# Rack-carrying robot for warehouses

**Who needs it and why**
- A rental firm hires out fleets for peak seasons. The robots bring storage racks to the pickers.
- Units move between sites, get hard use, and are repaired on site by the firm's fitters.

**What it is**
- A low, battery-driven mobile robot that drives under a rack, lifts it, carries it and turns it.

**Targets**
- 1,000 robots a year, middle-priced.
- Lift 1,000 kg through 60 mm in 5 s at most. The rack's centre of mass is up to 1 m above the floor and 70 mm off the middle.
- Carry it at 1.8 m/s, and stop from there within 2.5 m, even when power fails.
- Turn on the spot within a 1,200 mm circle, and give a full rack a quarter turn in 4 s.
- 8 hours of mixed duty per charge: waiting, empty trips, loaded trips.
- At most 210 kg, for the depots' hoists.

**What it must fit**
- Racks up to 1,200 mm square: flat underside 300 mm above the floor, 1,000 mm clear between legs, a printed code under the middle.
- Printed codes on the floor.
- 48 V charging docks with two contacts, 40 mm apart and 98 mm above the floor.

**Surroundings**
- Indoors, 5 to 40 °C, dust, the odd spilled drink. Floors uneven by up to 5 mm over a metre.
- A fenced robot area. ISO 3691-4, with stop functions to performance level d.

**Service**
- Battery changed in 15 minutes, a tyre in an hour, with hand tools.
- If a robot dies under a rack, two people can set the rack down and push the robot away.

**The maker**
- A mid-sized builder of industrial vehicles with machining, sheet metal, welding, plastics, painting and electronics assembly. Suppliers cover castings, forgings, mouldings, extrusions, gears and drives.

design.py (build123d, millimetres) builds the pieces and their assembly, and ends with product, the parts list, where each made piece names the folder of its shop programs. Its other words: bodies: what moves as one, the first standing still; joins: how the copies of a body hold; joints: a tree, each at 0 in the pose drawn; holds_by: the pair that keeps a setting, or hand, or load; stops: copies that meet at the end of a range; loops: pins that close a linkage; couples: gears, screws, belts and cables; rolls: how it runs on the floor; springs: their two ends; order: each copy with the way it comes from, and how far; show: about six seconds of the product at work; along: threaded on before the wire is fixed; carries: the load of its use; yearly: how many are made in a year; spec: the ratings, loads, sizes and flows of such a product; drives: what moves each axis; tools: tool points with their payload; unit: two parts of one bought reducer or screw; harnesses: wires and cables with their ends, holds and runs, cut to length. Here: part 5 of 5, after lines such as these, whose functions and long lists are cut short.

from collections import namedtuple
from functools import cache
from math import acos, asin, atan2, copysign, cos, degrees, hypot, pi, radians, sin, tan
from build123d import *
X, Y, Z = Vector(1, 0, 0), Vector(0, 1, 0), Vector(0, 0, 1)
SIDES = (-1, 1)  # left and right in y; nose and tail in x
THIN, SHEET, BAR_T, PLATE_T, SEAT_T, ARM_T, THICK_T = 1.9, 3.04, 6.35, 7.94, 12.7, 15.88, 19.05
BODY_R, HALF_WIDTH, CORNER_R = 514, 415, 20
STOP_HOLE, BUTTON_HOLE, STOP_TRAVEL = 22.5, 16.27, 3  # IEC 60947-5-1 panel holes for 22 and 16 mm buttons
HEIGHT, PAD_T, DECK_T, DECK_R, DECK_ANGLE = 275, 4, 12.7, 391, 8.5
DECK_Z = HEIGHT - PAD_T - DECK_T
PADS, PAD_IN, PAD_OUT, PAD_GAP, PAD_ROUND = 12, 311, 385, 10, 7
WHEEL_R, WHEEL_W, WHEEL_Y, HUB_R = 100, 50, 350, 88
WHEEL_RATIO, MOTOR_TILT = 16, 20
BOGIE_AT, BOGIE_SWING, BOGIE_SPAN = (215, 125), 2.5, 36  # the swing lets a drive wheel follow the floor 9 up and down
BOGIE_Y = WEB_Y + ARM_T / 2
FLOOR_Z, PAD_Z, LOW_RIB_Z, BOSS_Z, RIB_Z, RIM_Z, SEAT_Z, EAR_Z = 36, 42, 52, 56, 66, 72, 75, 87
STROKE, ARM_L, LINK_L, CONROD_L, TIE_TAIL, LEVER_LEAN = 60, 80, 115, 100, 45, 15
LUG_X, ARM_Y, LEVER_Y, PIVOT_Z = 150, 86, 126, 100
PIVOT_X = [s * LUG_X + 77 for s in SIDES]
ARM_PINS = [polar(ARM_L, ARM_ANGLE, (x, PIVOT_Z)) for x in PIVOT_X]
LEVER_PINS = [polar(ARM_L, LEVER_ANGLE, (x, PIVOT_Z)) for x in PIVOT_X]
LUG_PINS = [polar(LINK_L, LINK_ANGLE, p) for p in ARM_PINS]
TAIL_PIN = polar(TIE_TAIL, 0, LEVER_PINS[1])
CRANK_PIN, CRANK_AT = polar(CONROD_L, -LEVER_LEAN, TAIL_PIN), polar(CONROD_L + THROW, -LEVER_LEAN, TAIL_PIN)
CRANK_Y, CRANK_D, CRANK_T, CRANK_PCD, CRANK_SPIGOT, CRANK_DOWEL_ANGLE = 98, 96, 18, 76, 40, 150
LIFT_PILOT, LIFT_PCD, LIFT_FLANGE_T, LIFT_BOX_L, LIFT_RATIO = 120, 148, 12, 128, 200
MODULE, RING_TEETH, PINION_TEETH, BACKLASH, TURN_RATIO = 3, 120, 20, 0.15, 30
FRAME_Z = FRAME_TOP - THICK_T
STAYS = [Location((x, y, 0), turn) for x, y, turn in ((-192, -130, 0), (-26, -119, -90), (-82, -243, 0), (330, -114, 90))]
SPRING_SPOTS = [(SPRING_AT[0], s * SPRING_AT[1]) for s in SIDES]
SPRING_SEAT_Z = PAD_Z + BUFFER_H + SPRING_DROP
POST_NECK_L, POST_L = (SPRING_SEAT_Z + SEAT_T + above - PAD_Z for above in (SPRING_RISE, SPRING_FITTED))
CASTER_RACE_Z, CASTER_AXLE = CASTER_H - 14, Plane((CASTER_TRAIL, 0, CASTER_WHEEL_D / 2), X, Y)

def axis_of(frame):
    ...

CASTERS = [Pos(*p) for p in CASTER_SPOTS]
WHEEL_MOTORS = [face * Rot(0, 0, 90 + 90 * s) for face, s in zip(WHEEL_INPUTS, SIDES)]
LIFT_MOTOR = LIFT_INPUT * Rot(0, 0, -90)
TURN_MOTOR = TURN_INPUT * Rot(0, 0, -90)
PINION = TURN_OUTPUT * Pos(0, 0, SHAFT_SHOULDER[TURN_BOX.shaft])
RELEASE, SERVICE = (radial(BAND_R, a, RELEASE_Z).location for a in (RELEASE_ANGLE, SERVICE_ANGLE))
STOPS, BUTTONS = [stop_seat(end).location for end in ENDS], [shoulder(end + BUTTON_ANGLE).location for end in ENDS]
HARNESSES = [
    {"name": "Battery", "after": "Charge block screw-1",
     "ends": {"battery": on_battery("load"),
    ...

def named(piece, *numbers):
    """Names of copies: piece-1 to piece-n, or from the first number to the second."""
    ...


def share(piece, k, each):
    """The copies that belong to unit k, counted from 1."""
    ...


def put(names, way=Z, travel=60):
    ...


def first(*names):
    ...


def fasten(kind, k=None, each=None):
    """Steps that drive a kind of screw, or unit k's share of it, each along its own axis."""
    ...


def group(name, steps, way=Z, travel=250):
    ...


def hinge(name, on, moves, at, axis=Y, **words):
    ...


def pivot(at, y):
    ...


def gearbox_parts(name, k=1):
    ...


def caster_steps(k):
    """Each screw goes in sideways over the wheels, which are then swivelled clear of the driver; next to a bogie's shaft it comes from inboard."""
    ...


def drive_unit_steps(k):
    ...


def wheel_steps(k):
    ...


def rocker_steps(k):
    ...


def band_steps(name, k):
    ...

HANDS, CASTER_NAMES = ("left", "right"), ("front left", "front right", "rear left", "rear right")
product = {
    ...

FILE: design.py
    "joints": [
        *(hinge(f"{hand} suspension", "chassis", f"{hand} drive unit", pivot(BOGIE_AT, s * BOGIE_Y), range=[-BOGIE_SWING, BOGIE_SWING]) for hand, s in zip(HANDS, SIDES)),
        *(hinge(f"{hand} wheel", f"{hand} drive unit", f"{hand} wheel", (0, s * WHEEL_Y, WHEEL_R)) for hand, s in zip(HANDS, SIDES)),
        *(hinge(f"{hand} rotor", f"{hand} drive unit", f"{hand} rotor", motor.position, axis_of(motor)) for hand, motor in zip(HANDS, WHEEL_MOTORS)),
        {"name": "lift", "type": "slide", "on": "chassis", "moves": "lift frame", "at": (0, 0, FRAME_Z), "axis": Z, "range": [0, STROKE]},
        hinge("turntable", "lift frame", "deck", (0, 0, DECK_Z), Z),
        hinge("pinion", "lift frame", "pinion", PINION.position, Z),
        hinge("turn rotor", "lift frame", "turn rotor", TURN_MOTOR.position),
        hinge("lift crank", "chassis", "crank", pivot(CRANK_AT, CRANK_Y), range=[0, 180]),  # no hard stop: the limit sensors end it at the dead centres
        hinge("lift rotor", "chassis", "lift rotor", LIFT_MOTOR.position),
        hinge("crank pin", "crank", "connecting rod", pivot(CRANK_PIN, LEVER_Y)),  # a spherical bearing, which also tilts a little
        *(hinge(f"{end} rocker", "chassis", f"{end} rocker", (x, 0, PIVOT_Z)) for end, x in zip(("front", "rear"), PIVOT_X)),
        hinge("tie bars", "rear rocker", "tie bars", pivot(LEVER_PINS[1], LEVER_Y)),
        *(hinge(f"{name} link", name.split()[0] + " rocker", f"{name} link", pivot(ARM_PINS[k // 2], SIDES[k % 2] * ARM_Y)) for k, name in enumerate(CASTER_NAMES)),
        *(hinge(f"{name} swivel", on, f"{name} caster", c.position + Z * CASTER_RACE_Z, Z)
          for name, on, c in zip(CASTER_NAMES, ("chassis", "chassis", "left drive unit", "right drive unit"), CASTERS)),
        *(hinge(f"{name} caster wheels", f"{name} caster", f"{name} caster wheels", c.position + CASTER_AXLE.origin) for name, c in zip(CASTER_NAMES, CASTERS)),
        *({"name": f"{end} stop button", "type": "slide", "on": "chassis", "moves": f"{end} stop head", "at": p.position, "axis": -axis_of(p), "range": [0, STOP_TRAVEL],
           "holds_by": [f"Stop switch-{k}", f"Stop head-{k}"]} for k, end, p in zip((1, 2), ("front", "rear"), STOPS)),
    ],
    "loops": [
        {"between": ["connecting rod", "tie bars"], "at": pivot(TAIL_PIN, LEVER_Y), "axis": Y},
        {"between": ["tie bars", "front rocker"], "at": pivot(LEVER_PINS[0], LEVER_Y), "axis": Y},
        *({"between": [f"{name} link", "lift frame"], "at": pivot(LUG_PINS[k // 2], SIDES[k % 2] * ARM_Y), "axis": Y} for k, name in enumerate(CASTER_NAMES)),
    ],
    "springs": [{"copy": f"Spring-{k}", "from": [f"{hand} drive unit", (*at, SPRING_SEAT_Z + SEAT_T)], "to": ["chassis", (*at, PAD_Z + POST_L)]}
                for k, hand, at in zip((1, 2), HANDS, SPRING_SPOTS)],
    "stops": [*({"joint": f"{hand} suspension", "at": s * BOGIE_SWING, "between": [f"Spring seat-{k}", f"{stop}-{k}"]}
                for k, hand in enumerate(HANDS, 1) for s, stop in zip(SIDES, ("Buffer", "Spring post"))),
              {"joint": "lift", "at": 0, "between": ["Stop collar-1", "Guide bushing-1"]}],
    "couples": [
        *({"follows": f"{hand} rotor", "drive": f"{hand} wheel", "ratio": WHEEL_RATIO, "between": gearbox_parts("Wheel", k)[:0:-1], "unit": True} for k, hand in enumerate(HANDS, 1)),
        {"follows": "lift rotor", "drive": "lift crank", "ratio": LIFT_RATIO, "between": gearbox_parts("Lift")[:0:-1], "unit": True},
        {"follows": "pinion", "drive": "turntable", "ratio": -RING_TEETH / PINION_TEETH, "between": ["Pinion-1", "Slewing ring outer-1"]},
        {"follows": "turn rotor", "drive": "pinion", "ratio": TURN_RATIO, "between": gearbox_parts("Turn")[:0:-1], "unit": True},
    ],
    # Rated: motor torque x ratio x efficiency. Wheels 2.39 x 16 x 0.94, lift 2.39 x 200 x 0.85, turntable 1.27 x 180 x 0.85. The wheels reach 2 m/s at 3,060 rpm.
    "drives": [
        *({"joint": f"{hand} wheel", "by": [f"Wheel motor-{k}", f"Wheel rotor-{k}"], "rated": 36, "peak": 100, "speed": 1146, "brake": True} for k, hand in enumerate(HANDS, 1)),
        {"joint": "lift crank", "by": ["Lift motor-1", "Lift rotor-1"], "rated": 405, "peak": 800, "speed": 45, "brake": True},
        {"joint": "turntable", "by": ["Turn motor-1", "Turn rotor-1"], "rated": 190, "peak": 380, "speed": 90, "brake": True},
    ],
    "tools": [{"on": "Deck-1", "at": (0, 0, HEIGHT), "payload_kg": 1000}],
    "carries": [{"on": named("Pad", PADS), "newtons": 9810}],
    "rolls": {"along": -X, "wheels": [*([f"{hand} wheel", f"Tyre-{k}"] for k, hand in enumerate(HANDS, 1)),
                                      *([f"{name} caster wheels", f"Caster wheels-{k}"] for k, name in enumerate(CASTER_NAMES, 1))]},
    "harnesses": HARNESSES,
    "order": [
        first("Base-1"), put(named("Base dowel", 9) + named("Base diamond pin", 5)), put(named("Tie mount", 7)), put(["Brake resistor-1", *named("Buffer", 2)]), *fasten("Resistor screw"),
        *(step for k in (1, 2) for step in group(f"caster {k}", [first(f"Caster bridge-{k}"), *caster_steps(k)])), *fasten("Bridge screw"),
        put(named("Guide bushing", 3)), *fasten("Bushing screw"),
        *(step for k in (1, 2) for step in group(f"drive unit {k}", drive_unit_steps(k))), *fasten("Bogie screw"),
        put(named("Spring post", 2)), *fasten("Post screw"), put(named("Spring", 2), Z, 90), put(named("Spring cap", 2)), *fasten("Spring screw"),
        *(step for k in (1, 2) for step in group(f"rocker {k}", rocker_steps(k))), *fasten("Pedestal screw"),
        put(["Harness plate-1", *named("Cable stay", len(STAYS)), *named("Cable arch", 2)], Z, 200), *fasten("Harness screw"), *fasten("Arch screw"),
        *group("lift gearmotor", [
            first("Gearbox bracket-1"), put(gearbox_parts("Lift"), -Y), *fasten("Lift gearbox screw"),
            put(["Lift motor-1", "Lift rotor-1"], -Y), *fasten("Motor screw", 3, 4), *fasten("Clamp screw", 3, 1),
            *group("crank", [first("Crank-1"), put("Crank dowel-1", -Y)], Y, 60), *fasten("Crank screw"),
            *group("connecting rod", [first("Connecting rod-1"), put("Bush-11", -Y), put(["Spherical bearing outer-1", "Spherical bearing inner-1"], -Y)], Y, 40),
            put("Crank washer-1", Y), *fasten("Crank pin screw")]),
        *fasten("Bracket screw"),
        put("Tie bar-1"), put(named("Pin", 9, 11), -Y, 36), put("Tie bar-2", Y, 15), put(named("Clip", 9, 11), X, 25),
        put("Crank guard-1", Z, 120), *fasten("Guard screw", 1, 2), put("Tie mount-8", Y, 20),
        *group("camera bridge", [
            first("Camera bridge-1"), put(["Camera-1", "Tie mount-9"]), put("Camera-2", -Z), *fasten("Camera screw"),
            put("Ring light-1"), put("Ring light-2", -Z), *fasten("Ring light screw"), put(named("Limit sensor", 2), -Y), *fasten("Limit screw")]),
        *fasten("Camera bridge screw"),
        *(step for k in (1, 2, 3) for step in group(f"guide {k}", [first(f"Rod-{k}"), put(f"Stop collar-{k}", Z, 20)])),
        *group("lift frame", [
            first("Lift frame-1"), put(["Vane-1", *named("Guide mount", 3)], -Z), *fasten("Vane screw"),
            *group("turn gearmotor", [first(*gearbox_parts("Turn")), put(["Turn motor-1", "Turn rotor-1"], Y), *fasten("Turn motor screw"), *fasten("Clamp screw", 4, 1)], -Z, 60),
            *fasten("Turn gearbox screw"), put("Pinion-1"), put("Pinion washer-1"), *fasten("Pinion screw"), put("Pinion guard-1", -X, 90), *fasten("Guard screw", 2, 2),
            *group("zero sensor", [first("Zero sensor-1"), put("Sensor nut-1"), put("Sensor plate-1"), put("Sensor nut-2")], Z, 60), *fasten("Sensor plate screw")]),
        # The frame rests on the stop collars. Rods and lugs find their own places under it, and are screwed from above.
        *fasten("Guide screw"), *fasten("Lug screw"),
        # Each ring lies on the anvil while its own dowels are pressed in, so that the balls take no force.
        *group("slewing ring", [first("Slewing ring inner-1", "Slewing ring outer-1"), put(named("Ring dowel", 2), -Z), put(named("Deck dowel", 2))], Z, 60), *fasten("Ring screw"),
        put(named("Long spacer", 4)),
        {"group": "tray", "steps": [first("Tray-1"), put(named("Clinch nut", 8), -Z, 10), put(["Computer-1", "Converter-1"]), *fasten("Tray unit screw")]},
        {"put": ["@tray"], "path": [X * -12, Z * 250]}, *fasten("Tray screw"), put(named("Pan spacer", 4)), put(named("Antenna", 2), -X),
        put(["Fuse block-1", "Contactor-1", "Safety controller-1"]), *fasten("Unit screw", 1, 4), *fasten("Controller screw"),
        *(step for k, s in zip((1, 2), SIDES) for step in group(f"servo drive {k}", [
            first(f"Drive bracket-{k}"), put(share("Clinch nut", k + 3, 4), Y * s, 10), put(f"Servo drive-{k}", Y * -s), *fasten("Unit screw", k + 1, 4)])),
        *fasten("Drive bracket screw"), put(named("Tie mount", 10, 12)),
        put(named("Spacer", 4)), put("Main board-1"), put(named("Spacer", 5, 8)),
        *group("charge block", [first("Charge block-1"), put(named("Charge contact", 2), X), put(named("Contact nut", 2), -X)]), *fasten("Charge block screw"),
        put(named("Stud nut", 6), Z, 20), {"put": named("Contact nut", 3, 4), "path": [X * -11, Z * 200]},
        *(put(f"Bumper channel-{k}", X * s) for k, s in zip((1, 2), SIDES)), *fasten("Channel screw"),
        *(put(f"Bumper edge-{k}", X * s) for k, s in zip((1, 2), SIDES)),
        put(named("Stud cap", 6), Z, 20), put("Board cover-1"), *fasten("Board screw"),
        *wheel_steps(1), *wheel_steps(2), put("Pan-1"), *fasten("Pan screw"),
        *group("deck", [first("Deck-1"), *fasten("Zero target screw"), put(named("Pad", PADS))], Z, 60), *fasten("Deck screw"),
        *group("camera well", [first("Camera well-1"), put("Window-1", -Z)], Z, 80), *fasten("Well screw"),
        *group("shell", [
            first("Shell-1"), *(put(tab, Y * -s, 20) for tab, s in zip(named("Shell tab", 4), 2 * SIDES)),
            *(step for k, p in enumerate(STOPS, 1) for step in (put([f"Stop switch-{k}", f"Stop head-{k}"], axis_of(p)), put(f"Stop nut-{k}", -axis_of(p), 40))),
            *(step for k, name, p in zip((1, 2), ("Power", "Reset"), BUTTONS) for step in (put(f"{name} button-1", axis_of(p)), put(f"Button nut-{k}", -axis_of(p), 40)))]),
        # Battery and scanner go in last, through the nose.
        put("Battery-1", -X, 300), *fasten("Battery screw"),
        *group("scanner", [first("Scanner stand-1"), put(share("Clinch nut", 3, 4), X, 10),
                           put("Speaker-1", -X), *fasten("Speaker screw"), put("Scanner-1", -X), *fasten("Scanner screw")], -X, 100),
        *fasten("Stand screw"),
        *group("nose band", band_steps("Nose band-1", 1), -X), *group("tail band", [
            *band_steps("Tail band-1", 2), *(step for name, nut_name, p in (("Release button-1", "Release nut-1", RELEASE), ("Service socket-1", "Socket nut-1", SERVICE))
                                             for step in (put(name, axis_of(p)), put(nut_name, -axis_of(p), 40)))], X),
        *fasten("Cover screw"), *fasten("Corner screw"),
    ],
    "show": [
        {"light": True, "seconds": 0.3},
        {"move": {"roll": 600}, "seconds": 1.2},
        {"move": {"lift crank": 180}, "seconds": 4},
        {"move": {"turntable": 180}, "seconds": 2},
        {"move": {"roll": 0}, "seconds": 1.2},
    ],
    "spec": {"size": [1095, 2 * HALF_WIDTH, HEIGHT], "grams": 170000, "volts": 48, "run_hours": 8,
             "work": [{"drive": "lift crank", "by": "motor", "out": "lift", "travel": STROKE, "newtons": 9810, "rated": 405000}]},
}
